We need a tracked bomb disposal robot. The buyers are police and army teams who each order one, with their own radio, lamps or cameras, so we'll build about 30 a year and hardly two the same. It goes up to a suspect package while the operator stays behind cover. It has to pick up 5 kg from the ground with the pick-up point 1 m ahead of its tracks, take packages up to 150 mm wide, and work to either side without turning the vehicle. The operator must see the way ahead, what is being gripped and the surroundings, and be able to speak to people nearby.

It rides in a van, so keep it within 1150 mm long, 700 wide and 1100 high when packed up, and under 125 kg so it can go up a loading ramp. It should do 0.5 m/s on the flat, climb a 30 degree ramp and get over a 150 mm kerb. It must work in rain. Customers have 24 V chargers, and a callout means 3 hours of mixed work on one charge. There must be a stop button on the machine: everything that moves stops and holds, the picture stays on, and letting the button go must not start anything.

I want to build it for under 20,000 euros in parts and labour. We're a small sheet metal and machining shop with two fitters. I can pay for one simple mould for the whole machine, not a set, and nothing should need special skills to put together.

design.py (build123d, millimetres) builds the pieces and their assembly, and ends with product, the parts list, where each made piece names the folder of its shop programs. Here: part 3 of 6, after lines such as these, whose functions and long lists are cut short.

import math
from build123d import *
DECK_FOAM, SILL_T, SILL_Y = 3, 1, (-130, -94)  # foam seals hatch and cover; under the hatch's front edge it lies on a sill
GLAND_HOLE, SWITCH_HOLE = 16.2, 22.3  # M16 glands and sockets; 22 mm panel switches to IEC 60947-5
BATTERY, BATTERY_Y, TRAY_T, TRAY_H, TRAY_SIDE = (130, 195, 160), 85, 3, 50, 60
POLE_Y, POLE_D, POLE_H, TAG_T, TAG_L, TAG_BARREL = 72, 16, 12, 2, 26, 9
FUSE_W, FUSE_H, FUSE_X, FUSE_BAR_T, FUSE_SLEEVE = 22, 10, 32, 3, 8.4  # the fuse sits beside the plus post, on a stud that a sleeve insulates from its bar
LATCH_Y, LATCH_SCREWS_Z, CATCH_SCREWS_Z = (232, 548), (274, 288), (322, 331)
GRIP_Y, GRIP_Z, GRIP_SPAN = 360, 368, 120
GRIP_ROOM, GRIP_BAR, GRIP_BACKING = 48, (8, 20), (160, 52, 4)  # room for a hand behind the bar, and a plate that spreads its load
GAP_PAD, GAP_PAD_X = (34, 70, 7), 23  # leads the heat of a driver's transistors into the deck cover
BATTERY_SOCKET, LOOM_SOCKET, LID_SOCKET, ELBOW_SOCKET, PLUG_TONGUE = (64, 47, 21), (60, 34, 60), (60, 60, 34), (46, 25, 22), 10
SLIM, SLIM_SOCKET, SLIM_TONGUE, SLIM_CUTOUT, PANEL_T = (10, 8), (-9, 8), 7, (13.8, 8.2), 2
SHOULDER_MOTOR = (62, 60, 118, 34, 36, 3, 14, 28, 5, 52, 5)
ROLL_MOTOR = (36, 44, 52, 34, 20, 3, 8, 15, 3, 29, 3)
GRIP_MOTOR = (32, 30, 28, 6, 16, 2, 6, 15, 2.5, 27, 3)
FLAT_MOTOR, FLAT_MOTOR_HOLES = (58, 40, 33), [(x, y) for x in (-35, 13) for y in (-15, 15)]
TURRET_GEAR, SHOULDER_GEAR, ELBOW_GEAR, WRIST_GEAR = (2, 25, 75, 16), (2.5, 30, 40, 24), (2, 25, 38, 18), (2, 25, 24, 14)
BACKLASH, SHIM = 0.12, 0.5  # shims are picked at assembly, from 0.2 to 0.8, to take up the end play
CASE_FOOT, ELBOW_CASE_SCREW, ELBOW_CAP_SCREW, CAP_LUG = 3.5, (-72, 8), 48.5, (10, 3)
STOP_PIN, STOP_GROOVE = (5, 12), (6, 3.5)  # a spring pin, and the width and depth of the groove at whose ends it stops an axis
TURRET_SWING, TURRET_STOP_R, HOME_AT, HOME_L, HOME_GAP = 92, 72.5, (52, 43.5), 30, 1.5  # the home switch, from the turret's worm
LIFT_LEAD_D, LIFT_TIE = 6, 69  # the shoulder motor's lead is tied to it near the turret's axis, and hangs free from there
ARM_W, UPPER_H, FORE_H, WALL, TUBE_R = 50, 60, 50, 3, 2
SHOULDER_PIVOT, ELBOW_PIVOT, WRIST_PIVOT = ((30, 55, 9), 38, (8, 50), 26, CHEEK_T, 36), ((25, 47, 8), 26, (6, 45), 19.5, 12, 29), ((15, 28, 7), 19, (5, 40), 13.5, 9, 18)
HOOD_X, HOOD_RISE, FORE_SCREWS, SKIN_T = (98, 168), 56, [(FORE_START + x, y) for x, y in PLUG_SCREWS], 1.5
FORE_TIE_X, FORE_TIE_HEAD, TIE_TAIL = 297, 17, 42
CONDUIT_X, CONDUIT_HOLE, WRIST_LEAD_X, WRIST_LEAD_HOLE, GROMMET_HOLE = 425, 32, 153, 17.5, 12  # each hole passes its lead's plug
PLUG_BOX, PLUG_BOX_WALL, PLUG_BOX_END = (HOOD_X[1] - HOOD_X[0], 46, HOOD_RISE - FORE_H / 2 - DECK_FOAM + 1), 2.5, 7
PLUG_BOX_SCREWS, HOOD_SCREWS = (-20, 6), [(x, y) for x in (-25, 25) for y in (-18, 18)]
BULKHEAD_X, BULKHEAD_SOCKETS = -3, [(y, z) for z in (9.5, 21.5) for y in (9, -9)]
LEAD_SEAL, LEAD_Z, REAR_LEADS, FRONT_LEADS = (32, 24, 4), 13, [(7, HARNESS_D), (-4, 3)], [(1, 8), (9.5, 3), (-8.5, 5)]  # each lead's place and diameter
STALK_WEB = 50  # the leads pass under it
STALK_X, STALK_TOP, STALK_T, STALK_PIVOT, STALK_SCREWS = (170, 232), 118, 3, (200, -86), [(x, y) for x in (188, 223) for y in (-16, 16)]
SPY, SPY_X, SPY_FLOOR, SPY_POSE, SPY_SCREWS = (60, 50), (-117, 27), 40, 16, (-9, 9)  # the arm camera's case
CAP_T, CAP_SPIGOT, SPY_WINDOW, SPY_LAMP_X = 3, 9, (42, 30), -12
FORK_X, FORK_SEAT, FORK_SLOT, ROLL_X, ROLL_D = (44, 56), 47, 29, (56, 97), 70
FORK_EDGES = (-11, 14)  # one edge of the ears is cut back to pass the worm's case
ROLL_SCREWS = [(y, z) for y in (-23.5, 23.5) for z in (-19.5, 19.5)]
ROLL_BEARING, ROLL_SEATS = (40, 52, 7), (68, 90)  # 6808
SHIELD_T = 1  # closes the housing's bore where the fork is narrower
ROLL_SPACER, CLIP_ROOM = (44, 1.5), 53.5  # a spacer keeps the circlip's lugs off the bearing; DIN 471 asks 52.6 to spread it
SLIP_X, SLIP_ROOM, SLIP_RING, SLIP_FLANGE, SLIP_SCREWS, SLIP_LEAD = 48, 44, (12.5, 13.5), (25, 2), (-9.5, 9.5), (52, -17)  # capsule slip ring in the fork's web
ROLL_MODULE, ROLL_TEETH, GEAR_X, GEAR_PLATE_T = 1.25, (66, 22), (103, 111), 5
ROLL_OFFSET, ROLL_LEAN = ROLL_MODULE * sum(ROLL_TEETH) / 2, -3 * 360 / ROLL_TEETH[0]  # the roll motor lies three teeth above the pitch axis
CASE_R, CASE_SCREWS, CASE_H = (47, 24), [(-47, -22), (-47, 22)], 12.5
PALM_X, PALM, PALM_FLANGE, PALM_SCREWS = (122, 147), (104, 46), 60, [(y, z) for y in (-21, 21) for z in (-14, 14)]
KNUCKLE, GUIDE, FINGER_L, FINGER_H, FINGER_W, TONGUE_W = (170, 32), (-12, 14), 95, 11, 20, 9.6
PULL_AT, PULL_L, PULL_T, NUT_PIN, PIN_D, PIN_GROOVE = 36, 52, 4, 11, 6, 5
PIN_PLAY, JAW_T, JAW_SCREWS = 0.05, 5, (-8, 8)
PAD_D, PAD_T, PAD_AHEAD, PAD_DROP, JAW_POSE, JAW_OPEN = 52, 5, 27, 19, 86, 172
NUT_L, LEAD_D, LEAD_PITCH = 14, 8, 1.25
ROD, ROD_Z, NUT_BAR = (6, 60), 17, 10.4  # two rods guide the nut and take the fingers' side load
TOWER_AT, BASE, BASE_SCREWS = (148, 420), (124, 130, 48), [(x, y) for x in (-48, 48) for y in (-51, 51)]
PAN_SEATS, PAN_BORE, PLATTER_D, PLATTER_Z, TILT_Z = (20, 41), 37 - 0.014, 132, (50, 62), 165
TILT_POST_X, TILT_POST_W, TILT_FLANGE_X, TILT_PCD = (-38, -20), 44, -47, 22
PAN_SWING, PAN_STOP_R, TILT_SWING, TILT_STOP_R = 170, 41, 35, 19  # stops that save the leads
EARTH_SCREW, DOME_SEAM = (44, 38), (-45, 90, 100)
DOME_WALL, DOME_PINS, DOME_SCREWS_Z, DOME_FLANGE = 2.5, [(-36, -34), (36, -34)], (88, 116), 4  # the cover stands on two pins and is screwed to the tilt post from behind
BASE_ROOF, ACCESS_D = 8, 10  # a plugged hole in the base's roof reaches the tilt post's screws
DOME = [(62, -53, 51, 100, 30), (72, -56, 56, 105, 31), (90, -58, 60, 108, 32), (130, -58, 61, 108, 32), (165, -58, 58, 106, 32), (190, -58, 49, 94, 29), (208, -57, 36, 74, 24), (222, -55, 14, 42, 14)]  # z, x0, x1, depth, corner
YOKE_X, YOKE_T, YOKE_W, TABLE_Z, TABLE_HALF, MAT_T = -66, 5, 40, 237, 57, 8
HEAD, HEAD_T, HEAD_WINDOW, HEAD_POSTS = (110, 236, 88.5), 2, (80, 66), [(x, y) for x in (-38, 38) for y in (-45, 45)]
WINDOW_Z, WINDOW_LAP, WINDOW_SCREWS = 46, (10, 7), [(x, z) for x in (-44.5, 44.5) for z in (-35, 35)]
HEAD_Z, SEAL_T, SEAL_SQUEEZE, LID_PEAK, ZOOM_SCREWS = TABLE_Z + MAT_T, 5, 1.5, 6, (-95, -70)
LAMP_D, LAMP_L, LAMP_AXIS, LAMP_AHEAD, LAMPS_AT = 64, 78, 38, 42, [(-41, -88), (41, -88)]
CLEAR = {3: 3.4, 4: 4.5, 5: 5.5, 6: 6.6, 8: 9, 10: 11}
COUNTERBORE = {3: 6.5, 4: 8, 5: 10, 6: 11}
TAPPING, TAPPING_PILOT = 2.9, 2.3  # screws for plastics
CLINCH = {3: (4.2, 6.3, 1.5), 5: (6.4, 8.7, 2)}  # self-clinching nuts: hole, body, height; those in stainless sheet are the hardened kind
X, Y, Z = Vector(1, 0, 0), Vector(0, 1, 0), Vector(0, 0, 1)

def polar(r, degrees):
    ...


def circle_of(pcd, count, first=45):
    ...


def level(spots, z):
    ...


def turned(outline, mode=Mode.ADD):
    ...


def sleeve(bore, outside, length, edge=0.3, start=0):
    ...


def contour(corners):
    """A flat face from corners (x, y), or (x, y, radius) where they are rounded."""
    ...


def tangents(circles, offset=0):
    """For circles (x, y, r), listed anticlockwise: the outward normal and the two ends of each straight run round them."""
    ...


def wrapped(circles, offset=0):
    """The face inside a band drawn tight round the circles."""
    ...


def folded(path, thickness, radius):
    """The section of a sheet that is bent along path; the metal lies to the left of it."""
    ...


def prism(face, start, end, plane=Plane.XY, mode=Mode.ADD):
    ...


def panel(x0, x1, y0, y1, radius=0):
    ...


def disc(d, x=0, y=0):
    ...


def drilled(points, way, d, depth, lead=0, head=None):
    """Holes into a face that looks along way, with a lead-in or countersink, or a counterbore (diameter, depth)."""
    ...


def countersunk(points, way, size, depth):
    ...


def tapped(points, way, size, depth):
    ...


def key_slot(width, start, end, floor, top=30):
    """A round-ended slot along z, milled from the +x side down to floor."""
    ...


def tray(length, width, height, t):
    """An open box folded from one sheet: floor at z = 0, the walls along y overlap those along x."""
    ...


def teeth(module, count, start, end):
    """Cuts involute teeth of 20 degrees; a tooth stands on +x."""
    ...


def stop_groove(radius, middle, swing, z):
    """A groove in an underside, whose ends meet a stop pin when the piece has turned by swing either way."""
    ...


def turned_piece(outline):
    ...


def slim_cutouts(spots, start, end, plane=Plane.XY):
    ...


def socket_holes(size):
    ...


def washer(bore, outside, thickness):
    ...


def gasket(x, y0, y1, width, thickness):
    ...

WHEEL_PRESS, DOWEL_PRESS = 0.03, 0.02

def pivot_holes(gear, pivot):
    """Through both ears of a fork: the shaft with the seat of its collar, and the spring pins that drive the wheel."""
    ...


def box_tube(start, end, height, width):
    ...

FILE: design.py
def make_plug_box():  # from the middle of its floor, which is bedded on the forearm in sealant
    x, y, top, lead = PLUG_BOX[0] / 2, PLUG_BOX[1] / 2, PLUG_BOX[2], WRIST_LEAD_X - sum(HOOD_X) / 2
    wide, high, t = LEAD_SEAL
    with BuildPart() as box:
        prism(panel(-x, x, -y, y, 2), 0, top)
        prism(panel(PLUG_BOX_END - x, x - PLUG_BOX_END, PLUG_BOX_WALL - y, y - PLUG_BOX_WALL, 5), CASE_FOOT, top, mode=Mode.SUBTRACT)
        prism(panel(-y, y, 0, top - 1), BULKHEAD_X - PANEL_T, BULKHEAD_X, Plane.YZ)  # the wrist sensor's branch passes over this bulkhead
        slim_cutouts(BULKHEAD_SOCKETS, BULKHEAD_X - PANEL_T, BULKHEAD_X, Plane.YZ)
        for end in (-x, x - PLUG_BOX_END):  # the leads are laid in from above, with their seal
            prism(panel(3 - wide / 2, wide / 2 - 3, top - high + 2, top), end, end + PLUG_BOX_END, Plane.YZ, Mode.SUBTRACT)
            prism(panel(-wide / 2, wide / 2, top - high, top), end + (PLUG_BOX_END - 0.85 * t) / 2, end + (PLUG_BOX_END + 0.85 * t) / 2, Plane.YZ, Mode.SUBTRACT)
        for screw in HOOD_SCREWS:  # the bosses stop the hood when the gasket is squeezed by a third
            prism(disc(8, *screw), 0, top)
            prism(disc(5.5, *screw), top, HOOD_RISE - FORE_H / 2)
        drilled(level(HOOD_SCREWS, HOOD_RISE - FORE_H / 2), Z, TAPPING_PILOT, 10)
        prism(disc(WRIST_LEAD_HOLE - 0.3, lead), -WALL, 0)  # locates the box and lines the tube's hole
        drilled([(lead, 0, CASE_FOOT)], Z, WRIST_LEAD_HOLE - 2.5, CASE_FOOT + WALL)
        drilled([(u, 0, CASE_FOOT) for u in PLUG_BOX_SCREWS], Z, CLEAR[3], CASE_FOOT)
    return box.part


def make_hood_gasket():
    x, y = PLUG_BOX[0] / 2, PLUG_BOX[1] / 2
    with BuildPart() as frame:
        prism(panel(-x, x, -y, y, 2), 0, DECK_FOAM)
        prism(panel(16 - x, x - 16, 5 - y, y - 5, 3), 0, DECK_FOAM, mode=Mode.SUBTRACT)
        drilled(level(HOOD_SCREWS, DECK_FOAM), Z, 5.5, DECK_FOAM)
    return frame.part


def lead_seal(leads):  # each hole is slit to the top edge with a knife
    wide, high, t = LEAD_SEAL
    with BuildPart() as seal:
        prism(panel(-wide / 2, wide / 2, PLUG_BOX[2] - high, PLUG_BOX[2], 0.5), -t / 2, t / 2)
        for y, d in leads:
            drilled([(y, LEAD_Z, t / 2)], Z, d, t)
    return seal.part


def make_rear_lead_seal():
    return lead_seal(REAR_LEADS)


def make_front_lead_seal():
    return lead_seal(FRONT_LEADS)


STALK_CORNER = 4


def make_camera_stalk():
    half, (back, front) = ARM_W / 2, STALK_X
    with BuildPart() as stalk:
        prism(folded([(back + 12, -half), (back + STALK_T, -half), (back + STALK_T, half), (back + 12, half)], STALK_T, 3), STALK_WEB, -STALK_PIVOT[1] - 10, Plane.XZ)
        for z in (half, -half - STALK_T):
            prism(contour([(back + 9, half - TUBE_R, 4), (back + 9, STALK_PIVOT[1] + 4, 2), (back, STALK_PIVOT[1] + 4, 2), (back, -STALK_TOP, STALK_CORNER), (front, -STALK_TOP, STALK_CORNER), (front, half - TUBE_R, 4)]), z, z + STALK_T)
        drilled(level(STALK_SCREWS, half + STALK_T), Z, CLEAR[3], ARM_W + 2 * STALK_T)
        drilled([(*STALK_PIVOT, half + STALK_T)], Z, 8.2, ARM_W + 2 * STALK_T)
    return stalk.part


def make_camera_foot():
    half = ARM_W / 2
    with BuildPart() as foot:
        prism(folded([(0, half), (-SPY_FLOOR, half), (-SPY_FLOOR, -half), (0, -half)], STALK_T, 3), -17, 17, Plane.YZ)
        for z in (half - STALK_T, -half):
            prism(disc(34), z, z + STALK_T)
        drilled([(0, 0, half)], Z, 8.2, ARM_W)
        drilled([(x, -SPY_FLOOR, 0) for x in SPY_SCREWS], -Y, CLEAR[4], STALK_T)
    return foot.part


CAMERA_SPACER = sleeve(8.5, 16, ARM_W - 2 * STALK_T)
CAP_SCREWS = (SPY_X[0] + CAP_SPIGOT / 2, SPY_X[1] - CAP_SPIGOT / 2)


def make_camera_spacer():
    return turned_piece(CAMERA_SPACER)


def make_camera_case():
    with BuildPart() as case:
        box_tube(*SPY_X, SPY[1], SPY[0])
        drilled([(x, SPY[1] / 2, 0) for x in SPY_SCREWS], Y, CLEAR[4], WALL)
        drilled([(SPY_LAMP_X, -SPY[1] / 2, 0)], -Y, CLEAR[6], WALL)
        drilled([(x, 0, SPY[0] / 2) for x in CAP_SCREWS], Z, CLEAR[3], SPY[0])
    return case.part


def camera_cap(window):
    x, y = SPY[0] / 2, SPY[1] / 2
    with BuildPart() as cap:
        prism(panel(-x, x, -y, y, TUBE_R), -CAP_T, 0)
        prism(panel(WALL + 0.1 - x, x - WALL - 0.1, WALL + 0.1 - y, y - WALL - 0.1, 1), 0, CAP_SPIGOT)
        prism(panel(-SPY_WINDOW[0] / 2, SPY_WINDOW[0] / 2, -SPY_WINDOW[1] / 2, SPY_WINDOW[1] / 2, 4.5), -CAP_T if window else 0, CAP_SPIGOT, mode=Mode.SUBTRACT)
        if not window:
            drilled([(0, 0, 0)], Z, GROMMET_HOLE, CAP_T)  # the camera's lead
        for s in (1, -1):
            drilled([(s * (x - WALL - 0.1), 0, CAP_SPIGOT / 2)], s * X, 3, x - WALL - SPY_WINDOW[0] / 2)
    return cap.part


def make_camera_bezel():
    return camera_cap(True)


def make_camera_back():
    return camera_cap(False)


def pane(size, corner):
    with BuildPart() as window:
        prism(panel(-size[0] / 2, size[0] / 2, -size[1] / 2, size[1] / 2, corner), 0, 3)
    return window.part


def make_arm_window():
    return pane((SPY_WINDOW[0] - 0.2, SPY_WINDOW[1] - 0.2), 4.4)


# ================================================================ Wrist and gripper. Round pieces have z along the roll axis, x along the pitch axis
def across(spots, z):
    """Spots (Y, Z) of the wrist's frame, in the frame of a round piece."""
    return [(-b, a, z) for a, b in spots]


def make_wrist_fork():
    half, r, (low, high) = ARM_W / 2 - SHIM, WRIST_PIVOT[1], FORK_EDGES
    with BuildPart() as piece:
        with BuildSketch(Plane.XY.offset(-half)) as side:
            Circle(r)
            add(contour([(0, low), (FORK_SEAT, low, 5.5), (FORK_SEAT, -29), (FORK_X[1], -29), (FORK_X[1], 29), (FORK_SEAT, 29), (FORK_SEAT, high, 5.5), (0, high)]))
            fillet([v for v in side.vertices() if 0 < v.X < r], 10)
        extrude(amount=2 * half)
        prism(panel(-2 * r, FORK_X[0], -FORK_SLOT / 2, FORK_SLOT / 2, 5.5), -30, 30, Plane.XZ, Mode.SUBTRACT)
        pivot_holes(WRIST_GEAR, WRIST_PIVOT)
        drilled([(FORK_X[1], y, z) for y, z in ROLL_SCREWS], X, CLEAR[4], FORK_X[1] - FORK_SEAT)
        drilled([(FORK_X[1], 0, 0)], X, SLIP_ROOM, FORK_X[1] - SLIP_X)  # room for the slip ring's flange and the grip motor's tail
        for d, ys in ((SLIP_RING[0] + 0.5, [0]), (3, SLIP_SCREWS), (5, SLIP_LEAD[1:])):
            drilled([(SLIP_X, y, 0) for y in ys], X, d, SLIP_X - FORK_X[0])
        drilled([(SLIP_LEAD[0], -29, 0)], -Y, 5, 10)  # the slip ring's lead
    return piece.part


ROLL_HOUSING = [(CLIP_ROOM / 2, ROLL_X[0] + SHIELD_T, 0.5), (ROLL_D / 2, ROLL_X[0] + SHIELD_T, 0.5), (ROLL_D / 2, ROLL_X[1], 0.5), (26, ROLL_X[1], 0.5), (26, ROLL_SEATS[1]), (24, ROLL_SEATS[1]), (24, ROLL_SEATS[0] + 7), (26, ROLL_SEATS[0] + 7),
                (26, ROLL_SEATS[0]), (CLIP_ROOM / 2, ROLL_SEATS[0] - 1)]
CLIP_X = ROLL_SEATS[0] - ROLL_SPACER[1]
GRIP_FACE = PALM_X[0] - 4
ROLL_SPINDLE = [(16.5, ROLL_X[0] + 1, 0.3), (20, ROLL_X[0] + 1, 0.5), (20, CLIP_X - 1.85), (18.75, CLIP_X - 1.85), (18.75, CLIP_X), (20, CLIP_X), (20, GEAR_X[1]), (PALM_FLANGE / 2, GEAR_X[1], 0.3),
                (PALM_FLANGE / 2, PALM_X[0], 0.5), (9.5, PALM_X[0]), (9.5, GRIP_FACE + 2.5), (8.05, GRIP_FACE + 2.5), (8.05, GRIP_FACE), (16.5, GRIP_FACE)]
ROLL_GEAR = [(20.02, ROLL_X[1], 0.5), (21.8, ROLL_X[1], 0.3), (21.8, GEAR_X[0]), (ROLL_MODULE * (ROLL_TEETH[0] / 2 + 1), GEAR_X[0]), (ROLL_MODULE * (ROLL_TEETH[0] / 2 + 1), GEAR_X[1]), (20.02, GEAR_X[1], 0.5)]
ROLL_PINION = [(4, GEAR_X[0] - 0.5, 0.3), (ROLL_MODULE * (ROLL_TEETH[1] / 2 + 1), GEAR_X[0] - 0.5), (ROLL_MODULE * (ROLL_TEETH[1] / 2 + 1), GEAR_X[1] + 1), (4, GEAR_X[1] + 1, 0.3)]
THRUST_X = PALM_X[0] + 12
GRIP_MOTOR_SCREWS = circle_of(GRIP_MOTOR[9], 4, 0)


def make_roll_housing():
    with BuildPart() as housing:
        turned(ROLL_HOUSING)
        drilled(across(ROLL_SCREWS, ROLL_X[1]), Z, CLEAR[4], ROLL_X[1] - ROLL_X[0])
    return housing.part


def make_roll_shield():  # both faces are bedded in flange sealant
    with BuildPart() as shield:
        add(washer(ROLL_BEARING[0] + 2, ROLL_D, SHIELD_T))
        drilled(across(ROLL_SCREWS, SHIELD_T), Z, CLEAR[4], SHIELD_T)
    return shield.part


def make_roll_spindle():
    with BuildPart() as spindle:
        turned(ROLL_SPINDLE)
        drilled(across(PALM_SCREWS, PALM_X[0]), Z, CLEAR[4], PALM_X[0] - GEAR_X[1])
        countersunk(level(GRIP_MOTOR_SCREWS, PALM_X[0]), Z, 3, PALM_X[0] - GRIP_FACE)
    return spindle.part


def make_roll_spacer():
    return washer(ROLL_BEARING[0] + 0.2, *ROLL_SPACER)


def make_roll_gear():
    with BuildPart() as gear:
        turned(ROLL_GEAR)
        drilled(across(PALM_SCREWS, GEAR_X[1]), Z, 4, GEAR_X[1] - GEAR_X[0])
        teeth(ROLL_MODULE, ROLL_TEETH[0], *GEAR_X)
    return gear.part


def make_roll_pinion():
    with BuildPart() as pinion:
        turned(ROLL_PINION)
        prism(panel(0, 5.4, -1.5, 1.5), GEAR_X[0] - 0.5, GEAR_X[1] + 1, mode=Mode.SUBTRACT)
        teeth(ROLL_MODULE, ROLL_TEETH[1], GEAR_X[0] - 0.5, GEAR_X[1] + 1)
    return pinion.part


def case_outline():
    return wrapped([(0, 0, CASE_R[0]), (ROLL_OFFSET, 0, CASE_R[1])])


def case_screws(z):
    return [(-a, b, z) for a, b in CASE_SCREWS]


def make_gear_plate():
    with BuildPart() as plate:
        prism(case_outline(), 0, GEAR_PLATE_T)
        drilled([(0, 0, GEAR_PLATE_T)], Z, 48, GEAR_PLATE_T)
        drilled([(ROLL_OFFSET, 0, GEAR_PLATE_T)], Z, ROLL_MOTOR[4] + 0.03, GEAR_PLATE_T)
        drilled([Vector(p).rotate(Axis.Z, -ROLL_LEAN) for p in across(ROLL_SCREWS, GEAR_PLATE_T)], Z, 4, GEAR_PLATE_T)
        drilled(case_screws(GEAR_PLATE_T), Z, 3, GEAR_PLATE_T)
        countersunk([(ROLL_OFFSET + x, y, GEAR_PLATE_T) for x, y in circle_of(ROLL_MOTOR[9], 4)], Z, 3, GEAR_PLATE_T)
    return plate.part


def make_gear_cover():
    with BuildPart() as cover:
        prism(case_outline(), 0, CASE_H)
        with BuildSketch() as room:
            Circle(CASE_R[0] - 3)
            with Locations((ROLL_OFFSET, 0)):
                Circle(17)
        extrude(amount=CASE_H - 2, mode=Mode.SUBTRACT)
        drilled([(0, 0, CASE_H)], Z, PALM_FLANGE + 1, CASE_H)
        drilled(case_screws(CASE_H), Z, CLEAR[3], CASE_H)
    return cover.part

def finger_angle(jaw):
    return math.degrees(math.asin((jaw / 2 + PAD_DROP - KNUCKLE[1]) / FINGER_L))


def on_finger(reach, jaw=JAW_POSE):
    return Vector(*KNUCKLE) + Vector(*polar(reach, finger_angle(jaw)))


def nut_at(jaw):
    pull = on_finger(PULL_AT, jaw)
    return pull.X - math.sqrt(PULL_L ** 2 - (pull.Y - NUT_PIN) ** 2)


LEAD_END = round(nut_at(JAW_OPEN) + NUT_L / 2 + 5)
LEAD_BACK = GRIP_FACE + 2.5 + 0.15  # the collar floats 0.15 between the spindle's floor and the thrust bearing
LEAD_SCREW = [(0, GRIP_FACE + 17.8), (3, GRIP_FACE + 16), (3, LEAD_BACK, 0.3), (9, LEAD_BACK, 0.3), (9, THRUST_X, 0.3), (5, THRUST_X), (5, THRUST_X + 9, 0.3), (3.1, THRUST_X + 9), (3.1, THRUST_X + 11.5),
              (LEAD_D / 2, THRUST_X + 11.5), (LEAD_D / 2, LEAD_END, 0.8), (0, LEAD_END)]


def make_lead_screw():
    with BuildPart() as screw:
        turned(LEAD_SCREW)
        key_slot(2.5, GRIP_FACE - 2, GRIP_FACE + 14, 2.2)
    return screw.part


def make_palm():
    (back, front), tongue = PALM_X, TONGUE_W / 2
    guide = (KNUCKLE[0] + GUIDE[0], KNUCKLE[1] + GUIDE[1])
    with BuildPart() as palm:
        prism(panel(back, front, -PALM[0] / 2, PALM[0] / 2, 5), -PALM[1] / 2, PALM[1] / 2)
        for s in (1, -1):
            lugs = [(front - 8, s * KNUCKLE[1], 6), (KNUCKLE[0], s * KNUCKLE[1], 6), (guide[0], s * guide[1], 6), (front - 8, s * guide[1], 6)]
            prism(wrapped(lugs[::s]), -tongue, tongue)
            root = KNUCKLE[1] - 6
            prism(contour([(front, s * (root - 4)), (front, s * root, 4), (front + 4, s * root), (front + 4, s * KNUCKLE[1]), (front - 4, s * KNUCKLE[1]), (front - 4, s * (root - 4))]), -tongue, tongue)
            drilled([(KNUCKLE[0], s * KNUCKLE[1], tongue), (guide[0], s * guide[1], tongue)], Z, PIN_D, TONGUE_W)
        drilled([(back, 0, 0)], -X, 24.05, THRUST_X + 9 - back, lead=0.5)  # 51100
        drilled([(back, 0, 0)], -X, 11, front - back)
        drilled([(front, 0, s * ROD_Z) for s in (1, -1)], X, ROD[0] - DOWEL_PRESS, front - back, lead=0.3)
        drilled([(front, y, z) for y, z in PALM_SCREWS], X, CLEAR[4], front - back, head=(COUNTERBORE[4], 8))
    return palm.part


def make_finger_link():
    with BuildPart() as link:
        with BuildSketch(Plane.XY.offset(-FINGER_W / 2)):
            with Locations((FINGER_L / 2, 0)):
                SlotCenterToCenter(FINGER_L, FINGER_H)
        extrude(amount=FINGER_W)
        for x in (0, FINGER_L):
            prism(panel(x - 22, x + 22, -TONGUE_W / 2 - 0.2, TONGUE_W / 2 + 0.2, 4.5), -FINGER_H, FINGER_H, Plane.XZ, Mode.SUBTRACT)
        drilled([(x, 0, FINGER_W / 2) for x in (0, PULL_AT, FINGER_L)], Z, PIN_D, FINGER_W)
    return link.part


def make_pull_link():
    with BuildPart() as link:
        with BuildSketch():
            with Locations((PULL_L / 2, 0)):
                SlotCenterToCenter(PULL_L, FINGER_H)
        extrude(amount=PULL_T)
        drilled([(x, 0, PULL_T) for x in (0, PULL_L)], Z, PIN_D, PULL_T)
    return link.part


def make_grip_nut():
    with BuildPart() as nut:
        prism(panel(-NUT_L / 2, NUT_L / 2, -NUT_PIN - 6, NUT_PIN + 6, 4), -FINGER_W / 2, FINGER_W / 2)
        prism(panel(-NUT_L / 2, NUT_L / 2, -NUT_BAR / 2, NUT_BAR / 2), -ROD_Z - NUT_BAR / 2, ROD_Z + NUT_BAR / 2)
        drilled([(0, y, FINGER_W / 2) for y in (NUT_PIN, -NUT_PIN)], Z, PIN_D, FINGER_W)
        drilled([(NUT_L / 2, 0, s * ROD_Z) for s in (1, -1)], X, ROD[0] + 0.1, NUT_L)
        drilled([(NUT_L / 2, 0, 0)], X, LEAD_D, NUT_L)
    return nut.part


JAW_SEAT = PAD_T + JAW_T - PAD_DROP


def make_finger_tip():
    """From the inner link's pin; the pad lies toward -y."""
    tongue = TONGUE_W / 2
    with BuildPart() as tip:
        prism(wrapped([(0, 0, 5.5), (10, JAW_SEAT + 2, 2), (PAD_AHEAD + 14, JAW_SEAT + 2, 2), (PAD_AHEAD + 10, 4, 5), (*GUIDE, 5.5)]), -tongue, tongue)
        drilled([(0, 0, tongue), (*GUIDE, tongue)], Z, PIN_D, TONGUE_W)
        tapped([(PAD_AHEAD + x, JAW_SEAT, 0) for x in JAW_SCREWS], -Y, 4, 8.5)
    return tip.part


def make_jaw_disc():
    with BuildPart() as jaw:
        prism(disc(PAD_D), 0, JAW_T)
        countersunk([(x, 0, JAW_T) for x in JAW_SCREWS], Z, 4, JAW_T)
    return jaw.part


def make_finger_pad():
    with BuildPart() as pad:
        prism(disc(PAD_D), 0, PAD_T)
    return pad.part


def link_pin(grip):
    """A headed pin, grooved for a DIN 6799 clip."""
    r, groove = (PIN_D - PIN_PLAY) / 2, PIN_GROOVE / 2
    return [(0, 1.5), (4.5, 1.5, 0.4), (4.5, 0), (r, 0), (r, -grip), (groove, -grip), (groove, -grip - 0.75), (r, -grip - 0.75), (r, -grip - 2.2, 0.4), (0, -grip - 2.2)]


SHORT_GRIP, LONG_GRIP = FINGER_W + 0.2, FINGER_W + 2 * PULL_T + 0.6
SHORT_PIN, LONG_PIN = link_pin(SHORT_GRIP), link_pin(LONG_GRIP)


def make_short_pin():
    return turned_piece(SHORT_PIN)


def make_long_pin():
    return turned_piece(LONG_PIN)


# ================================================================ Tower
PAN_PIN_Z = PLATTER_Z[0] + STOP_GROOVE[1] - 0.5 - STOP_PIN[1]


def make_tower_base():
    with BuildPart() as base:
        prism(panel(-BASE[0] / 2, BASE[0] / 2, -BASE[1] / 2, BASE[1] / 2, 14), 0, BASE[2])
        with BuildSketch():
            Circle(BASE[0] / 2 - 5)
        extrude(amount=BASE[2] - BASE_ROOF, mode=Mode.SUBTRACT)
        prism(disc(50), PAN_SEATS[0], BASE[2])
        drilled([(0, 0, BASE[2])], Z, PAN_BORE, 7, lead=0.5)
        drilled([(0, 0, PAN_SEATS[0])], -Z, PAN_BORE, 7, lead=0.5)
        drilled([(0, 0, BASE[2])], Z, 33, BASE[2])
        tapped(level(BASE_SCREWS, 0), -Z, 5, 12)
        tapped([(EARTH_SCREW[0], -BASE[1] / 2, EARTH_SCREW[1])], -Y, 4, 10)
        drilled([(PAN_STOP_R, 0, BASE[2])], Z, STOP_PIN[0], BASE[2] - PAN_PIN_Z)
        drilled([(*TILT_POST_SCREWS[0], BASE[2])], Z, ACCESS_D, BASE_ROOF)
    return base.part


PLATTER = [(0, 18.4), (4, 16), (4, 1, 0.3), (12.4, 1, 0.5), (12.4, PAN_SEATS[0] - 4), (12.5, PAN_SEATS[0] - 3), (12.5, PAN_SEATS[0] - 1.3), (11.95, PAN_SEATS[0] - 1.3), (11.95, PAN_SEATS[0]), (12.5, PAN_SEATS[0]), (12.5, BASE[2]),
           (14.3, BASE[2]), (14.3, PLATTER_Z[0]), (PLATTER_D / 2, PLATTER_Z[0], 1.5), (PLATTER_D / 2, PLATTER_Z[1], 2.5), (0, PLATTER_Z[1])]
TILT_POST_SCREWS = [(sum(TILT_POST_X) / 2, y) for y in (-13, 13)]


def make_pan_platter():
    with BuildPart() as platter:
        turned(PLATTER)
        prism(panel(0, 14, -1.5, 1.5), 0, 14, mode=Mode.SUBTRACT)  # for the motor's key
        stop_groove(PAN_STOP_R, 0, PAN_SWING, PLATTER_Z[0])
        drilled(level(TILT_POST_SCREWS, PLATTER_Z[0]), -Z, CLEAR[5], PLATTER_Z[1] - PLATTER_Z[0], head=(COUNTERBORE[5], 6))
        drilled(level(DOME_PINS, PLATTER_Z[1]), Z, STOP_PIN[0], STOP_PIN[1] / 2)
    return platter.part


TILT_STOPS = [polar(TILT_STOP_R, 180 + s * (TILT_SWING + math.degrees(math.asin(STOP_PIN[0] / TILT_STOP_R)))) for s in (-1, 1)]  # a pin in the shaft's flange swings between these two
TILT_PIN_DEEP, TILT_PIN_Z = 5.5, 23


def make_tilt_post():  # from the tilt axis; z from the motor's face outward
    t = TILT_POST_X[1] - TILT_POST_X[0]
    with BuildPart() as post:
        prism(contour([(PLATTER_Z[1] - TILT_Z, -TILT_POST_W / 2), (21, -TILT_POST_W / 2, 6), (21, TILT_POST_W / 2, 6), (PLATTER_Z[1] - TILT_Z, TILT_POST_W / 2)]), 0, t)
        drilled([(0, 0, t)], Z, 24, 5, lead=0.5)
        drilled([(0, 0, 0)], -Z, 24, 9, lead=0.5)
        drilled([(0, 0, t)], Z, 21, t)
        drilled(level(FLAT_MOTOR_HOLES, t), Z, CLEAR[4], t, head=(7.5, 7))
        drilled(level(TILT_STOPS, t), Z, STOP_PIN[0], TILT_PIN_DEEP)
        tapped([(PLATTER_Z[1] - TILT_Z, y, t / 2) for _, y in TILT_POST_SCREWS], -X, 5, 13)
        tapped([(z - TILT_Z, TILT_POST_W / 2, t / 2) for z in DOME_SCREWS_Z], Y, 4, 10)
    return post.part


TILT_END = TILT_POST_X[1] - TILT_FLANGE_X
TILT_SHAFT = [(0, 18.4), (4, 16), (4, 1.5, 0.3), (7.5, 1.5, 0.3), (7.5, 2.9), (7.15, 2.9), (7.15, 4), (7.5, 4), (7.5, 18), (8.8, 18), (8.8, 19), (16, 19, 0.3), (16, TILT_END, 0.5), (0, TILT_END)]
TILT_HUB = sleeve(10, 32, TILT_FLANGE_X - YOKE_X - YOKE_T, 0.5)
TILT_SCREWS = circle_of(TILT_PCD, 3, 0)


def make_tilt_shaft():
    with BuildPart() as shaft:
        turned(TILT_SHAFT)
        key_slot(3, -4, 14, 3)
        drilled(level(TILT_SCREWS, TILT_END), Z, 4, TILT_END - 19)
        drilled([(-16, 0, TILT_PIN_Z)], -X, STOP_PIN[0], TILT_PIN_DEEP)
    return shaft.part


def make_tilt_hub():
    with BuildPart() as hub:
        turned(TILT_HUB)
        drilled(level(TILT_SCREWS, 0), -Z, CLEAR[4], TILT_HUB[2][1])
    return hub.part


def dome(wall):
    """The white cover's outside, or with wall the room inside it."""
    with BuildPart(mode=Mode.PRIVATE) as body:
        for row in DOME:
            z, x0, x1, depth, corner = row
            inset = wall * (1.3 if z > TILT_Z else 1)
            with BuildSketch(Plane.XY.offset(z - wall * (row is DOME[-1]))):
                with Locations(((x0 + x1) / 2, 0)):
                    RectangleRounded(x1 - x0 - 2 * inset, depth - 2 * inset, corner - inset)
        loft()
    return body.part


def make_tower_cover():
    back = max(row[3] for row in DOME) / 2
    with BuildPart() as cover:
        add(dome(0))
        with BuildPart(mode=Mode.SUBTRACT):  # the slanting seam
            with Locations(Location((18, 0, 125), (0, 44, 0))):
                Box(300, 300, 1.6)
            add(dome(0.8), mode=Mode.SUBTRACT)
        with BuildPart(mode=Mode.SUBTRACT):  # the seam that arches over the front and the back
            x, z, r = DOME_SEAM
            prism((disc(2 * r + 1.6, x, z) - disc(2 * r - 1.6, x, z)) & panel(x, r, z + 15, z + 2 * r), -r, r, Plane.XZ)
            add(dome(0.6), mode=Mode.SUBTRACT)
        add(dome(DOME_WALL), mode=Mode.SUBTRACT)
        for x, y in DOME_PINS:
            prism(wrapped([(x, y, 5), (x * 1.12, y * 1.12, 4)]), PLATTER_Z[1], PLATTER_Z[1] + 16)
        drilled(level(DOME_PINS, PLATTER_Z[1]), -Z, STOP_PIN[0] + 0.3, 8, lead=0.5)
        for z in DOME_SCREWS_Z:  # a sunk boss reaches from the back wall to the tilt post
            prism(disc(12, sum(TILT_POST_X) / 2, z), 2 - back, -TILT_POST_W / 2, Plane.XZ)
            drilled([(sum(TILT_POST_X) / 2, back + 2, z)], Y, CLEAR[4], back, head=(COUNTERBORE[4], back + 2 - TILT_POST_W / 2 - DOME_FLANGE))
        drilled([(YOKE_X, 0, TILT_Z)], -X, 34, 20)
        drilled([(70, 20, 140)], X, 10, 20)  # the tilt motor's lead
    return cover.part


def make_tilt_yoke():
    low = -50
    top = TABLE_Z - TILT_Z
    with BuildPart() as yoke:
        prism(folded([(0, top), (YOKE_X, top), (YOKE_X, low + YOKE_W / 2)], YOKE_T, 7.5), -YOKE_W / 2, YOKE_W / 2, Plane.XZ)
        prism(disc(YOKE_W, 0, low + YOKE_W / 2), YOKE_X, YOKE_X + YOKE_T, Plane.YZ)
        prism(panel(YOKE_X + 14, 50, -TABLE_HALF, TABLE_HALF, 5), top - YOKE_T, top)
        drilled(level(HEAD_POSTS, top), Z, CLEAR[4], YOKE_T)
        drilled([(YOKE_X, b, a) for a, b in TILT_SCREWS], -X, CLEAR[4], YOKE_T)
    return yoke.part


def make_head_mat():
    with BuildPart() as mat:
        prism(panel(-52, 52, -TABLE_HALF - 4, TABLE_HALF + 40, 5), 0, MAT_T)
        drilled(level(HEAD_POSTS, MAT_T), Z, 5, MAT_T)
    return mat.part


def make_head_case():
    with BuildPart() as case:
        tray(*HEAD, HEAD_T)
        prism(panel(-HEAD_WINDOW[0] / 2, HEAD_WINDOW[0] / 2, WINDOW_Z - HEAD_WINDOW[1] / 2, WINDOW_Z + HEAD_WINDOW[1] / 2, 9), HEAD[1] / 2 - HEAD_T, HEAD[1] / 2, Plane.XZ, Mode.SUBTRACT)
        drilled([(x, -HEAD[1] / 2, WINDOW_Z + z) for x, z in WINDOW_SCREWS], -Y, CLEAR[3], HEAD_T)
        drilled(level(HEAD_POSTS + [(0, y) for y in ZOOM_SCREWS], 0), -Z, CLEAR[4], HEAD_T)
        drilled([(0, HEAD[1] / 2, 30)], Y, GLAND_HOLE, HEAD_T)
        drilled([(HEAD[0] / 2, 0, HEAD[2] / 2 + 6)], X, GLAND_HOLE, HEAD_T)
    return case.part


def make_head_window():
    with BuildPart() as window:
        add(pane([size + 2 * lap for size, lap in zip(HEAD_WINDOW, WINDOW_LAP)], 4))
        drilled(level(WINDOW_SCREWS, 3), Z, CLEAR[3], 3)
    return window.part


def make_head_gasket():
    return gasket(HEAD[0] / 2, -HEAD[1] / 2, HEAD[1] / 2, 8, SEAL_T)


def make_head_lid():
    with BuildPart() as lid:
        prism(panel(-HEAD[0] / 2 - 1, HEAD[0] / 2 + 1, -HEAD[1] / 2 - LID_PEAK, HEAD[1] / 2, 3), 0, HEAD_T)
        drilled(level(HEAD_POSTS, HEAD_T), Z, CLEAR[4], HEAD_T)
        drilled(level(LAMPS_AT, HEAD_T), Z, CLEAR[6], HEAD_T)
    return lid.part


# ================================================================ Bought parts, drawn to their outside sizes
def hexagon(across_flats, start, end, mode=Mode.ADD):
    prism(contour(circle_of(across_flats / math.cos(math.pi / 6), 6, 0)), start, end, mode=mode)


def make_screw(standard, size, length):
    r, key = size / 2, {3: 2.5, 4: 3, 5: 4, 6: 5, 8: 6}[size]
    shank = [(0, -length), (r, -length, 0.1 * size)]
    with BuildPart() as screw:
        if standard == "ISO4762":
            head = {3: 5.5, 4: 7, 5: 8.5, 6: 10, 8: 13}[size] / 2
            turned(shank + [(r, 0), (head, 0), (head, size, 0.1 * size), (0, size)])
            hexagon(key, 0.45 * size, size, Mode.SUBTRACT)
        elif standard == "ISO7380":
            head, top = {3: 5.7, 4: 7.6, 5: 9.5, 6: 10.5, 8: 14}[size] / 2, 0.55 * size
            turned(shank + [(r, 0), (head, 0), (head, 0.15 * top), (0.78 * head, 0.66 * top), (0.42 * head, top), (0, top)])
            hexagon(0.62 * size, 0.3 * top, top, Mode.SUBTRACT)
        elif standard == "ISO10642":
            turned(shank + [(r, -0.62 * size), (1.12 * size, 0), (0, 0)])
            hexagon(0.62 * size, -0.4 * size, 0, Mode.SUBTRACT)
        elif standard == "ISO4017":
            turned(shank + [(r, 0), (0, 0)])
            hexagon(13, 0, 5.3)
        else:  # ISO4026
            turned(shank + [(r, 0), (0, 0)])
            hexagon(r, -0.4 * size, 0, Mode.SUBTRACT)
    return screw.part


def make_tapping_screw(length):
    r = TAPPING / 2
    return turned_piece([(0, -length), (r, 2.3 - length), (r, 0), (2.75, 0), (2.75, 1.4), (1.8, 2.4), (0, 2.4)])


def make_nut(size, across_flats, height):
    with BuildPart() as nut:
        hexagon(across_flats, 0, height)
        drilled([(0, 0, height)], Z, size, height)
    return nut.part


def make_lock_nut(size):
    across_flats, metal, height = {5: (8, 4.7, 6.2), 6: (10, 5.2, 7), 8: (13, 6.8, 9.2)}[size]
    with BuildPart() as nut:
        hexagon(across_flats, 0, metal)
        turned([(0, metal), (0.47 * across_flats, metal), (0.4 * across_flats, height), (0, height)])
        drilled([(0, 0, height)], Z, size, height)
    return nut.part


def make_clinch_nut(size):
    hole, body, height = CLINCH[size]
    return turned_piece([(size / 2, -0.9), (hole / 2, -0.9), (hole / 2, 0), (body / 2, 0), (body / 2, height), (size / 2, height)])


def make_wing_nut():
    with BuildPart() as nut:
        turned([(0, 0), (8, 0), (6.4, 10.4), (0, 10.4)])
        for s in (1, -1):
            prism(contour([(s * 5, 3.7), (s * 7.4, 3.7), (s * 15.2, 9.6), (s * 20, 18.4), (s * 13.6, 20.8), (s * 5, 10.4)]), -1.6, 1.6, Plane.XZ)
        drilled([(0, 0, 21)], Z, 8, 21)
    return nut.part


def make_ring(bore, outside, thickness):
    return turned_piece([(bore / 2, 0), (outside / 2, 0), (outside / 2, thickness), (bore / 2, thickness)])


def make_clip(bore, outside, thickness, mouth):
    with BuildPart() as clip:
        turned([(bore / 2, 0), (outside / 2, 0), (outside / 2, thickness), (bore / 2, thickness)])
        prism(panel(0, outside, -mouth / 2, mouth / 2), 0, thickness, mode=Mode.SUBTRACT)
    return clip.part


def make_dowel(d, length):
    return turned_piece([(0, 0), (d / 2, 0, 0.1 * d), (d / 2, length, 0.1 * d), (0, length)])


def make_spring_pin(d, length):
    """ISO 8752, as fitted; the slot lies on +y."""
    with BuildPart() as pin:
        turned([(0.3 * d, 0), (0.4 * d, 0), (d / 2, 0.2 * d), (d / 2, length - 0.2 * d), (0.4 * d, length), (0.3 * d, length)])
        prism(panel(-0.06 * d, 0.06 * d, 0, d), 0, length, mode=Mode.SUBTRACT)
    return pin.part


def make_lugged_circlip(groove, thickness, lug, back):
    """DIN 471, with its lugs on +x."""
    r = groove / 2
    with BuildPart() as clip:
        prism(disc(groove + 1.6 * back, -0.2 * back), 0, thickness)
        prism(disc(groove + 2 * lug) & panel(0, groove, -1.3 * lug, 1.3 * lug), 0, thickness)
        prism(disc(groove), 0, thickness, mode=Mode.SUBTRACT)
        prism(panel(0, groove, -0.45 * lug, 0.45 * lug), 0, thickness, mode=Mode.SUBTRACT)
        drilled([(r + 0.45 * lug, s * 0.87 * lug, thickness) for s in (1, -1)], Z, 0.4 * lug, thickness)
    return clip.part


def make_key(width, height, length):
    with BuildPart() as key:
        prism(panel(-width / 2, width / 2, 0, length, width / 2), 0, height, Plane.YZ)
    return key.part


def make_bearing_rings(bore, outside, width, plain):
    """Inner and outer ring; unless plain, the rolling elements are a ridge on the inner one."""
    a, b, land, mid = bore / 2, outside / 2, 0.16 * (outside - bore), width / 2
    if plain:
        return make_ring(bore, 2 * (a + land), width), make_ring(2 * (a + land) + 0.1, outside, width)
    ridge = lambda gap: [(a + land + gap, mid - width / 4 - gap), (b - land / 2 + gap, mid - width / 4 - gap), (b - land / 2 + gap, mid + width / 4 + gap), (a + land + gap, mid + width / 4 + gap)]
    groove = [(b - land, z) for _, z in ridge(0.05)[::3]]
    return (turned_piece([(a, 0), (a + land, 0), *ridge(0), (a + land, width), (a, width)]),
            turned_piece([(b, 0), (b - land, 0), groove[0], *ridge(0.05)[1:3], groove[1], (b - land, width), (b, width)]))


def motor_holes(motor):
    return circle_of(motor[9], 4, 0)


def make_motor_case(motor):
    d, gearbox, can, tail, pilot, pilot_h, shaft = motor[:7]
    r, back = d / 2, -gearbox - can
    with BuildPart() as case:
        turned([(0, back - tail), (0.8 * r, back - tail, 1), (0.8 * r, back), (r - 0.5, back, 1), (r - 0.5, -gearbox), (r, -gearbox, 0.3), (r, 0, 0.3), (pilot / 2, 0), (pilot / 2, pilot_h, 0.3),
                (shaft / 2 + 0.05, pilot_h), (shaft / 2 + 0.05, -12), (0, -12)])
        drilled(level(motor_holes(motor), 0), Z, motor[10], 2 * motor[10])
    return case.part


def make_motor_shaft(d, length, key, key_start):
    with BuildPart() as shaft:
        turned([(0, -11.9), (d / 2, -11.9), (d / 2, length, 0.4), (0, length)])
        prism(panel(-key / 2 + 0.02, key / 2 - 0.02, key_start, length - 1.5, key / 2 - 0.02), 0, d / 2 + 0.4 * key, Plane.YZ)  # the key, as delivered
    return shaft.part


def make_flat_motor():
    length, width, height = FLAT_MOTOR
    with BuildPart() as case:
        prism(panel(18 - length, 18, -width / 2, width / 2, 4), -height, 0)
        prism(disc(31.5, 0, -height / 2), 18 - length - 52, 18 - length, Plane.YZ)
        prism(disc(13), 0, 1)
        drilled([(0, 0, 1)], Z, 8.1, 13)
        drilled(level(FLAT_MOTOR_HOLES, 0), Z, 4, 7)
    return case.part


def pitch_circle(chain, count):
    return chain[0] / 2 / math.sin(math.pi / count)


def make_sprocket(chain, count, bore, key, hub, length, middle, screw_z=None):
    """A seat for a roller, and the keyway, lie on +x."""
    r, half = pitch_circle(chain, count), chain[2] / 2 - 0.15
    with BuildPart() as sprocket:
        with BuildSketch(*[Plane.XY.offset(middle + row - half) for row in chain[5]]):
            Circle(r + 0.22 * chain[0])
            with PolarLocations(r, count):
                add(wrapped([(0, 0, chain[1] / 2 + 0.1), (chain[1], 0, 0.85 * chain[1])]), mode=Mode.SUBTRACT)
        extrude(amount=2 * half)
        prism(disc(hub), 0, length)
        drilled([(0, 0, length)], Z, bore, length)
        prism(panel(0, bore / 2 + 0.45 * key, -key / 2, key / 2), 0, length, mode=Mode.SUBTRACT)
        if screw_z:
            drilled([(0, hub / 2, screw_z)], Y, 5, hub / 2)
    return sprocket.part


def chain_pins(chain, counts, links, span):
    """The pins of a chain from a sprocket at the origin to one at span, and the angle of a seat of the second."""
    wheels = [(0, 0, pitch_circle(chain, counts[0])), (*span, pitch_circle(chain, counts[1]))]
    (out, a, b), (home, c, d) = tangents(wheels)
    leave, arrive = (math.degrees(math.atan2(n.Y, n.X)) for n in (out, home))
    wraps = [(leave - arrive) % 360 * counts[0] / 360, (arrive - leave) % 360 * counts[1] / 360]
    run, pins, seat = (links - sum(wraps)) / 2, [], 0
    for k in range(links):
        s = k + -arrive * counts[0] / 360 % 1
        if s < wraps[0]:
            pins.append(Vector(*polar(wheels[0][2], arrive + s * 360 / counts[0])))
        elif s < wraps[0] + run:
            pins.append(a + (b - a) * ((s - wraps[0]) / run))
        elif s < sum(wraps) + run:
            seat = leave + (s - wraps[0] - run) * 360 / counts[1]
            pins.append(Vector(*span) + Vector(*polar(wheels[1][2], seat)))
        else:
            pins.append(c + (d - c) * ((s - sum(wraps) - run) / run))
    return wheels, pins, seat


def make_chain(chain, wheels, pins):
    edges = [-chain[4] / 2, *(row + s * chain[2] / 2 for row in chain[5] for s in (-1, 1)), chain[4] / 2]
    with BuildPart() as loop:
        for start, end in zip(edges[::2], edges[1::2]):
            prism(wrapped(wheels, chain[3] / 2) - wrapped(wheels, -chain[3] / 2), start, end)
        with Locations(*[pin + Z * row for pin in pins for row in chain[5]]):
            Cylinder(chain[1] / 2, chain[2])
    return loop.part


def make_battery():
    with BuildPart() as battery:
        prism(panel(-BATTERY[0] / 2, BATTERY[0] / 2, -BATTERY[1] / 2, BATTERY[1] / 2, 5), 0, BATTERY[2])
        fillet(battery.edges().group_by(Axis.Z)[0], 3.5)
        for y in (-POLE_Y, POLE_Y):
            prism(disc(POLE_D, 0, y), BATTERY[2], BATTERY[2] + POLE_H)  # terminals
            drilled([(0, y, BATTERY[2] + POLE_H)], Z, 6, POLE_H)
        prism(folded([(-52, BATTERY[2]), (-52, BATTERY[2] + 24), (52, BATTERY[2] + 24), (52, BATTERY[2])], 3, 12), -10, 10, Plane.XZ)  # the carrying strap
    return battery.part


def make_terminal_fuse():
    with BuildPart() as fuse:
        prism(panel(-FUSE_W / 2, FUSE_W / 2, -FUSE_W / 2, FUSE_W / 2, 2), 0, FUSE_H)
        drilled([(0, 0, FUSE_H)], Z, FUSE_SLEEVE + 0.2, FUSE_H)
    return fuse.part


def make_fuse_holder():
    """The bar, from the battery's post; the insulator and the stud that is moulded into it, from their own axis."""
    top = FUSE_BAR_T + FUSE_H
    head = [(0, -5), (6, -5), (6, -2), (3, -2)]
    with BuildPart() as bar:
        prism(panel(-POLE_D / 2, FUSE_X + 10, -10, 10, 4), 0, FUSE_BAR_T)
        drilled([(0, 0, FUSE_BAR_T)], Z, CLEAR[6], FUSE_BAR_T)
        drilled([(FUSE_X, 0, FUSE_BAR_T)], Z, FUSE_SLEEVE, FUSE_BAR_T)
    insulator = turned_piece([(0, -8), (9.5, -8, 1), (9.5, 0), (FUSE_SLEEVE / 2, 0), (FUSE_SLEEVE / 2, top - 1), (3, top - 1), *head[::-1]])
    return bar.part, insulator, turned_piece(head + [(3, top + 10, 0.5), (0, top + 10)])


def make_cable_lug():
    with BuildPart() as lug:
        prism(disc(14), 0, TAG_T)
        prism(panel(0, TAG_L / 2 + 2, -3.5, 3.5), 0, TAG_T)
        prism(disc(TAG_BARREL, 0, TAG_BARREL / 2 - 0.5), TAG_L / 2, TAG_L, Plane.YZ)
        drilled([(0, 0, TAG_T)], Z, 6.4, TAG_T)
    return lug.part


def make_pole_boot():
    """Stretched over a battery's post, from whose top it is drawn; the lug leaves along +x."""
    r = POLE_D / 2
    with BuildPart() as boot:
        turned([(r - 0.3, -POLE_H), (r + 2, -POLE_H), (r + 2, 12, 2), (0, 12), (0, 9.5), (r - 0.3, 9.5)])
        prism(panel(0, POLE_D, -3.7, 3.7), -POLE_H, TAG_T + 0.2, mode=Mode.SUBTRACT)
    return boot.part


def make_fuse_boot():
    """Over the plus post, the fuse and its nut; the lug leaves along +y."""
    half, top = FUSE_W / 2 - 0.3, FUSE_BAR_T + FUSE_H + 11
    with BuildPart() as boot:
        prism(panel(-POLE_D / 2 - 1.7, FUSE_X + half + 2, -half - 2, half + 2, 4), -POLE_H, top + 2)
        prism(panel(0.3 - POLE_D / 2, FUSE_X + half, -half, half, 2), -POLE_H, top, mode=Mode.SUBTRACT)
        prism(panel(FUSE_X - half - 3, FUSE_X - half, -half - 1, half + 1), FUSE_BAR_T + 0.3, top + 1)  # a wall between post and stud closes the fuse's pocket
        prism(panel(FUSE_X - 3.7, FUSE_X + 3.7, 0, FUSE_W), -POLE_H, FUSE_BAR_T + FUSE_H + TAG_T + 0.2, mode=Mode.SUBTRACT)
    return boot.part


def plug_tongue(size, play):
    """The section in which a plug enters its socket; one corner is cut off as the key."""
    y, low, high = size[1] / 2 - 2.5 + play, 2.5 - play, size[2] - 2.5 + play
    return contour([(-y, low), (y, low), (y, high - 3), (y - 3, high), (-y, high)])


def make_socket(size):
    with BuildPart() as socket:
        add(make_unit(size, socket_holes(size)))
        prism(plug_tongue(size, 0.1), size[0] / 2 - PLUG_TONGUE, size[0] / 2, Plane.YZ, Mode.SUBTRACT)
    return socket.part


def make_plug(size):
    """In its socket, from whose middle it is drawn."""
    with BuildPart() as plug:
        prism(panel(-size[1] / 2 + 1, size[1] / 2 - 1, 1, size[2] - 1, 1.5), size[0] / 2, 1.25 * size[0], Plane.YZ)
        prism(plug_tongue(size, 0), size[0] / 2 - PLUG_TONGUE, size[0] / 2, Plane.YZ)
    return plug.part


def make_slip_ring():
    """Stator and rotor, from the flange's seat."""
    (d, length), (flange, t) = SLIP_RING, SLIP_FLANGE
    rotor = lambda play: [(0, 2 - length - play), (4 + play, 2 - length - play), (4 + play, play), (2.5 + play, play)]
    with BuildPart() as stator:
        turned([(0, -length), (d / 2, -length, 0.5), (d / 2, 0), (flange / 2, 0), (flange / 2, t), (2.55, t), *rotor(0.05)[::-1]])
        drilled([(0, y, t) for y in SLIP_SCREWS], Z, CLEAR[3], t)
    return stator.part, turned_piece(rotor(0) + [(2.5, t + 1.5), (0, t + 1.5)])


def slim_tongue(play):
    x, y = (size / 2 - 1 + play for size in SLIM)
    return contour([(-x, -y), (x, -y), (x, y - 1.5), (x - 1.5, y), (-x, y)])


def make_slim_socket():
    """From the panel's front face; it is pushed in from behind until its two ears snap out."""
    (x, y), (back, front), ear = (size / 2 for size in SLIM), SLIM_SOCKET, SLIM_CUTOUT[0] / 2
    with BuildPart() as socket:
        prism(panel(-x, x, -y, y), back, front)
        prism(panel(-ear - 1.5, ear + 1.5, -y, y), -PANEL_T - 1.5, -PANEL_T)
        for s in (1, -1):
            arm = [(x - 0.5, front - 1.2), (ear - 0.8, front - 1.2), (ear - 0.8, 0.5 - PANEL_T), (ear, 0.5 - PANEL_T), (ear, 0), (ear + 0.5, 0), (ear, 2.5), (ear, front - 0.8), (ear - 0.8, front), (x - 0.5, front)]
            prism(contour([(s * u, v) for u, v in arm]), -2, 2, Plane.XZ)
        prism(slim_tongue(0.1), front - SLIM_TONGUE, front, mode=Mode.SUBTRACT)
    return socket.part


def make_slim_plug():
    """In its socket; the latch lies on +y."""
    (x, y), front = (size / 2 for size in SLIM), SLIM_SOCKET[1]
    with BuildPart() as plug:
        prism(panel(-x, x, -y, y, 0.5), front, front + SLIM_TONGUE)
        prism(slim_tongue(0), front - SLIM_TONGUE, front)
        prism(panel(-1.5, 1.5, y, y + 2.5), front + 1, front + 3)
        prism(panel(-1.5, 1.5, y + 1.5, y + 2.5), front - 4, front + SLIM_TONGUE)
    return plug.part


def make_lead_tie():
    """Round the shoulder motor and its lead."""
    r = SHOULDER_MOTOR[0] / 2 - 0.5
    circles = [(0, 0, r), (-r - LIFT_LEAD_D / 2, 0, LIFT_LEAD_D / 2)]
    with BuildPart() as tie:
        prism(wrapped(circles, 1.3) - wrapped(circles), -2.4, 2.4)
        prism(panel(r + 0.5, r + 5.6, -4, 4, 1), -4, 4)  # its head
    return tie.part


def make_home_switch():
    """Its sensing face lies at z = 0."""
    return turned_piece([(0, -HOME_L), (4, -HOME_L, 0.5), (4, 0, 0.4), (0, 0)])


def make_gap_pad():
    with BuildPart() as pad:
        prism(panel(-GAP_PAD[0] / 2, GAP_PAD[0] / 2, -GAP_PAD[1] / 2, GAP_PAD[1] / 2), 0, GAP_PAD[2])
    return pad.part


def make_arm_tie():
    """Round the upper arm and its harness."""
    y, z = UPPER_H / 2 - TUBE_R, ARM_W / 2 - TUBE_R
    corners = [(-y, -z, TUBE_R), (y, -z, TUBE_R), (UPPER_H / 2 + 4.5, z - 2.5, 4.5), (-y, z, TUBE_R)]
    with BuildPart() as tie:
        prism(wrapped(corners, 1.3) - wrapped(corners), -2.4, 2.4, Plane.YZ)
        prism(panel(8, 16, ARM_W / 2 + 0.5, ARM_W / 2 + 5.6, 1), -4, 4, Plane.YZ)  # its head
    return tie.part


def make_forearm_tie():
    """Round the forearm and the hand's lead; its tail hangs from the underside."""
    y, z = FORE_H / 2 - TUBE_R, ARM_W / 2 - TUBE_R
    corners = [(-y, -z, TUBE_R), (y, -z, TUBE_R), (y, z, TUBE_R), (-y, z, TUBE_R), (-FORE_H / 2 - 4, 8, 4)]
    with BuildPart() as tie:
        prism(wrapped(corners, 1.3) - wrapped(corners), -2.4, 2.4, Plane.YZ)
        prism(panel(FORE_H / 2 + 0.5, FORE_H / 2 + 5.6, FORE_TIE_HEAD - 4, FORE_TIE_HEAD + 4, 1), -4, 4, Plane.YZ)
        prism(panel(FORE_H / 2 + 1, FORE_H / 2 + TIE_TAIL, FORE_TIE_HEAD - 1.3, FORE_TIE_HEAD), -2.4, 2.4, Plane.YZ)
    return tie.part


def make_unit(size, holes, thread=4):
    """A boxed unit with tapped holes in its base."""
    with BuildPart() as unit:
        prism(panel(-size[0] / 2, size[0] / 2, -size[1] / 2, size[1] / 2, 3), 0, size[2])
        chamfer(unit.edges().group_by(Axis.Z)[-1], 1.5)
        drilled(level(holes, 0), -Z, thread, 8)
    return unit.part


def make_camera(size, holes, lens, lens_z):
    with BuildPart() as camera:
        add(make_unit(size, holes))
        prism(disc(lens, 0, lens_z), size[1] / 2, size[1] / 2 + 6, Plane.XZ)
        drilled([(0, -size[1] / 2 - 6, lens_z)], -Y, lens - 6, 2)
    return camera.part


def make_pillar(size, across_flats, length, stud):
    with BuildPart() as pillar:
        hexagon(across_flats, 0, length)
        drilled([(0, 0, length)], Z, size, 5 if stud else 12)
        if stud:
            prism(disc(size), -stud, 0)
        else:
            drilled([(0, 0, 0)], -Z, size, 12)
    return pillar.part


def make_latch():
    """Shut; X runs up from the first screw, and the bail lies over the catch plate's hook."""
    reach = CATCH_SCREWS_Z[0] - LATCH_SCREWS_Z[0] - 6
    with BuildPart() as latch:
        prism(contour([(-14, 0), (23, 0), (23, 11, 4), (4, 12, 20), (-14, 5, 2)]), -7, 7, Plane.XZ)
        prism(panel(10, reach + 2, -9, 9, 3), 4, 6)
        prism(panel(23, reach, -7, 7), 4, 6, mode=Mode.SUBTRACT)
        drilled([(z - LATCH_SCREWS_Z[0], 0, 12) for z in LATCH_SCREWS_Z], Z, CLEAR[3], 12, head=(6.5, 10))
    return latch.part


def make_catch():
    pitch = CATCH_SCREWS_Z[1] - CATCH_SCREWS_Z[0]
    with BuildPart() as catch:
        prism(contour([(-9, 0), (pitch + 5, 0), (pitch + 5, 2), (-6, 2), (-6, 6.2), (-3.5, 6.2), (-3.5, 8.5, 1), (-9, 8.5, 2)]), -6.5, 6.5, Plane.XZ)
        drilled([(0, 0, 2), (pitch, 0, 2)], Z, CLEAR[3], 2)
    return catch.part


def make_bow_handle():
    half, (t, high) = GRIP_SPAN / 2, GRIP_BAR
    with BuildPart() as handle:
        prism(folded([(half + t / 2, 0), (half + t / 2, GRIP_ROOM + t), (-half - t / 2, GRIP_ROOM + t), (-half - t / 2, 0)], t, 12), -high / 2, high / 2, Plane.XZ)
        for x in (half, -half):
            prism(panel(x - 7, x + 7, -high / 2 - 2, high / 2 + 2, 3), 0, 16)
        drilled([(half, 0, 0), (-half, 0, 0)], -Z, 6, 12)
    return handle.part
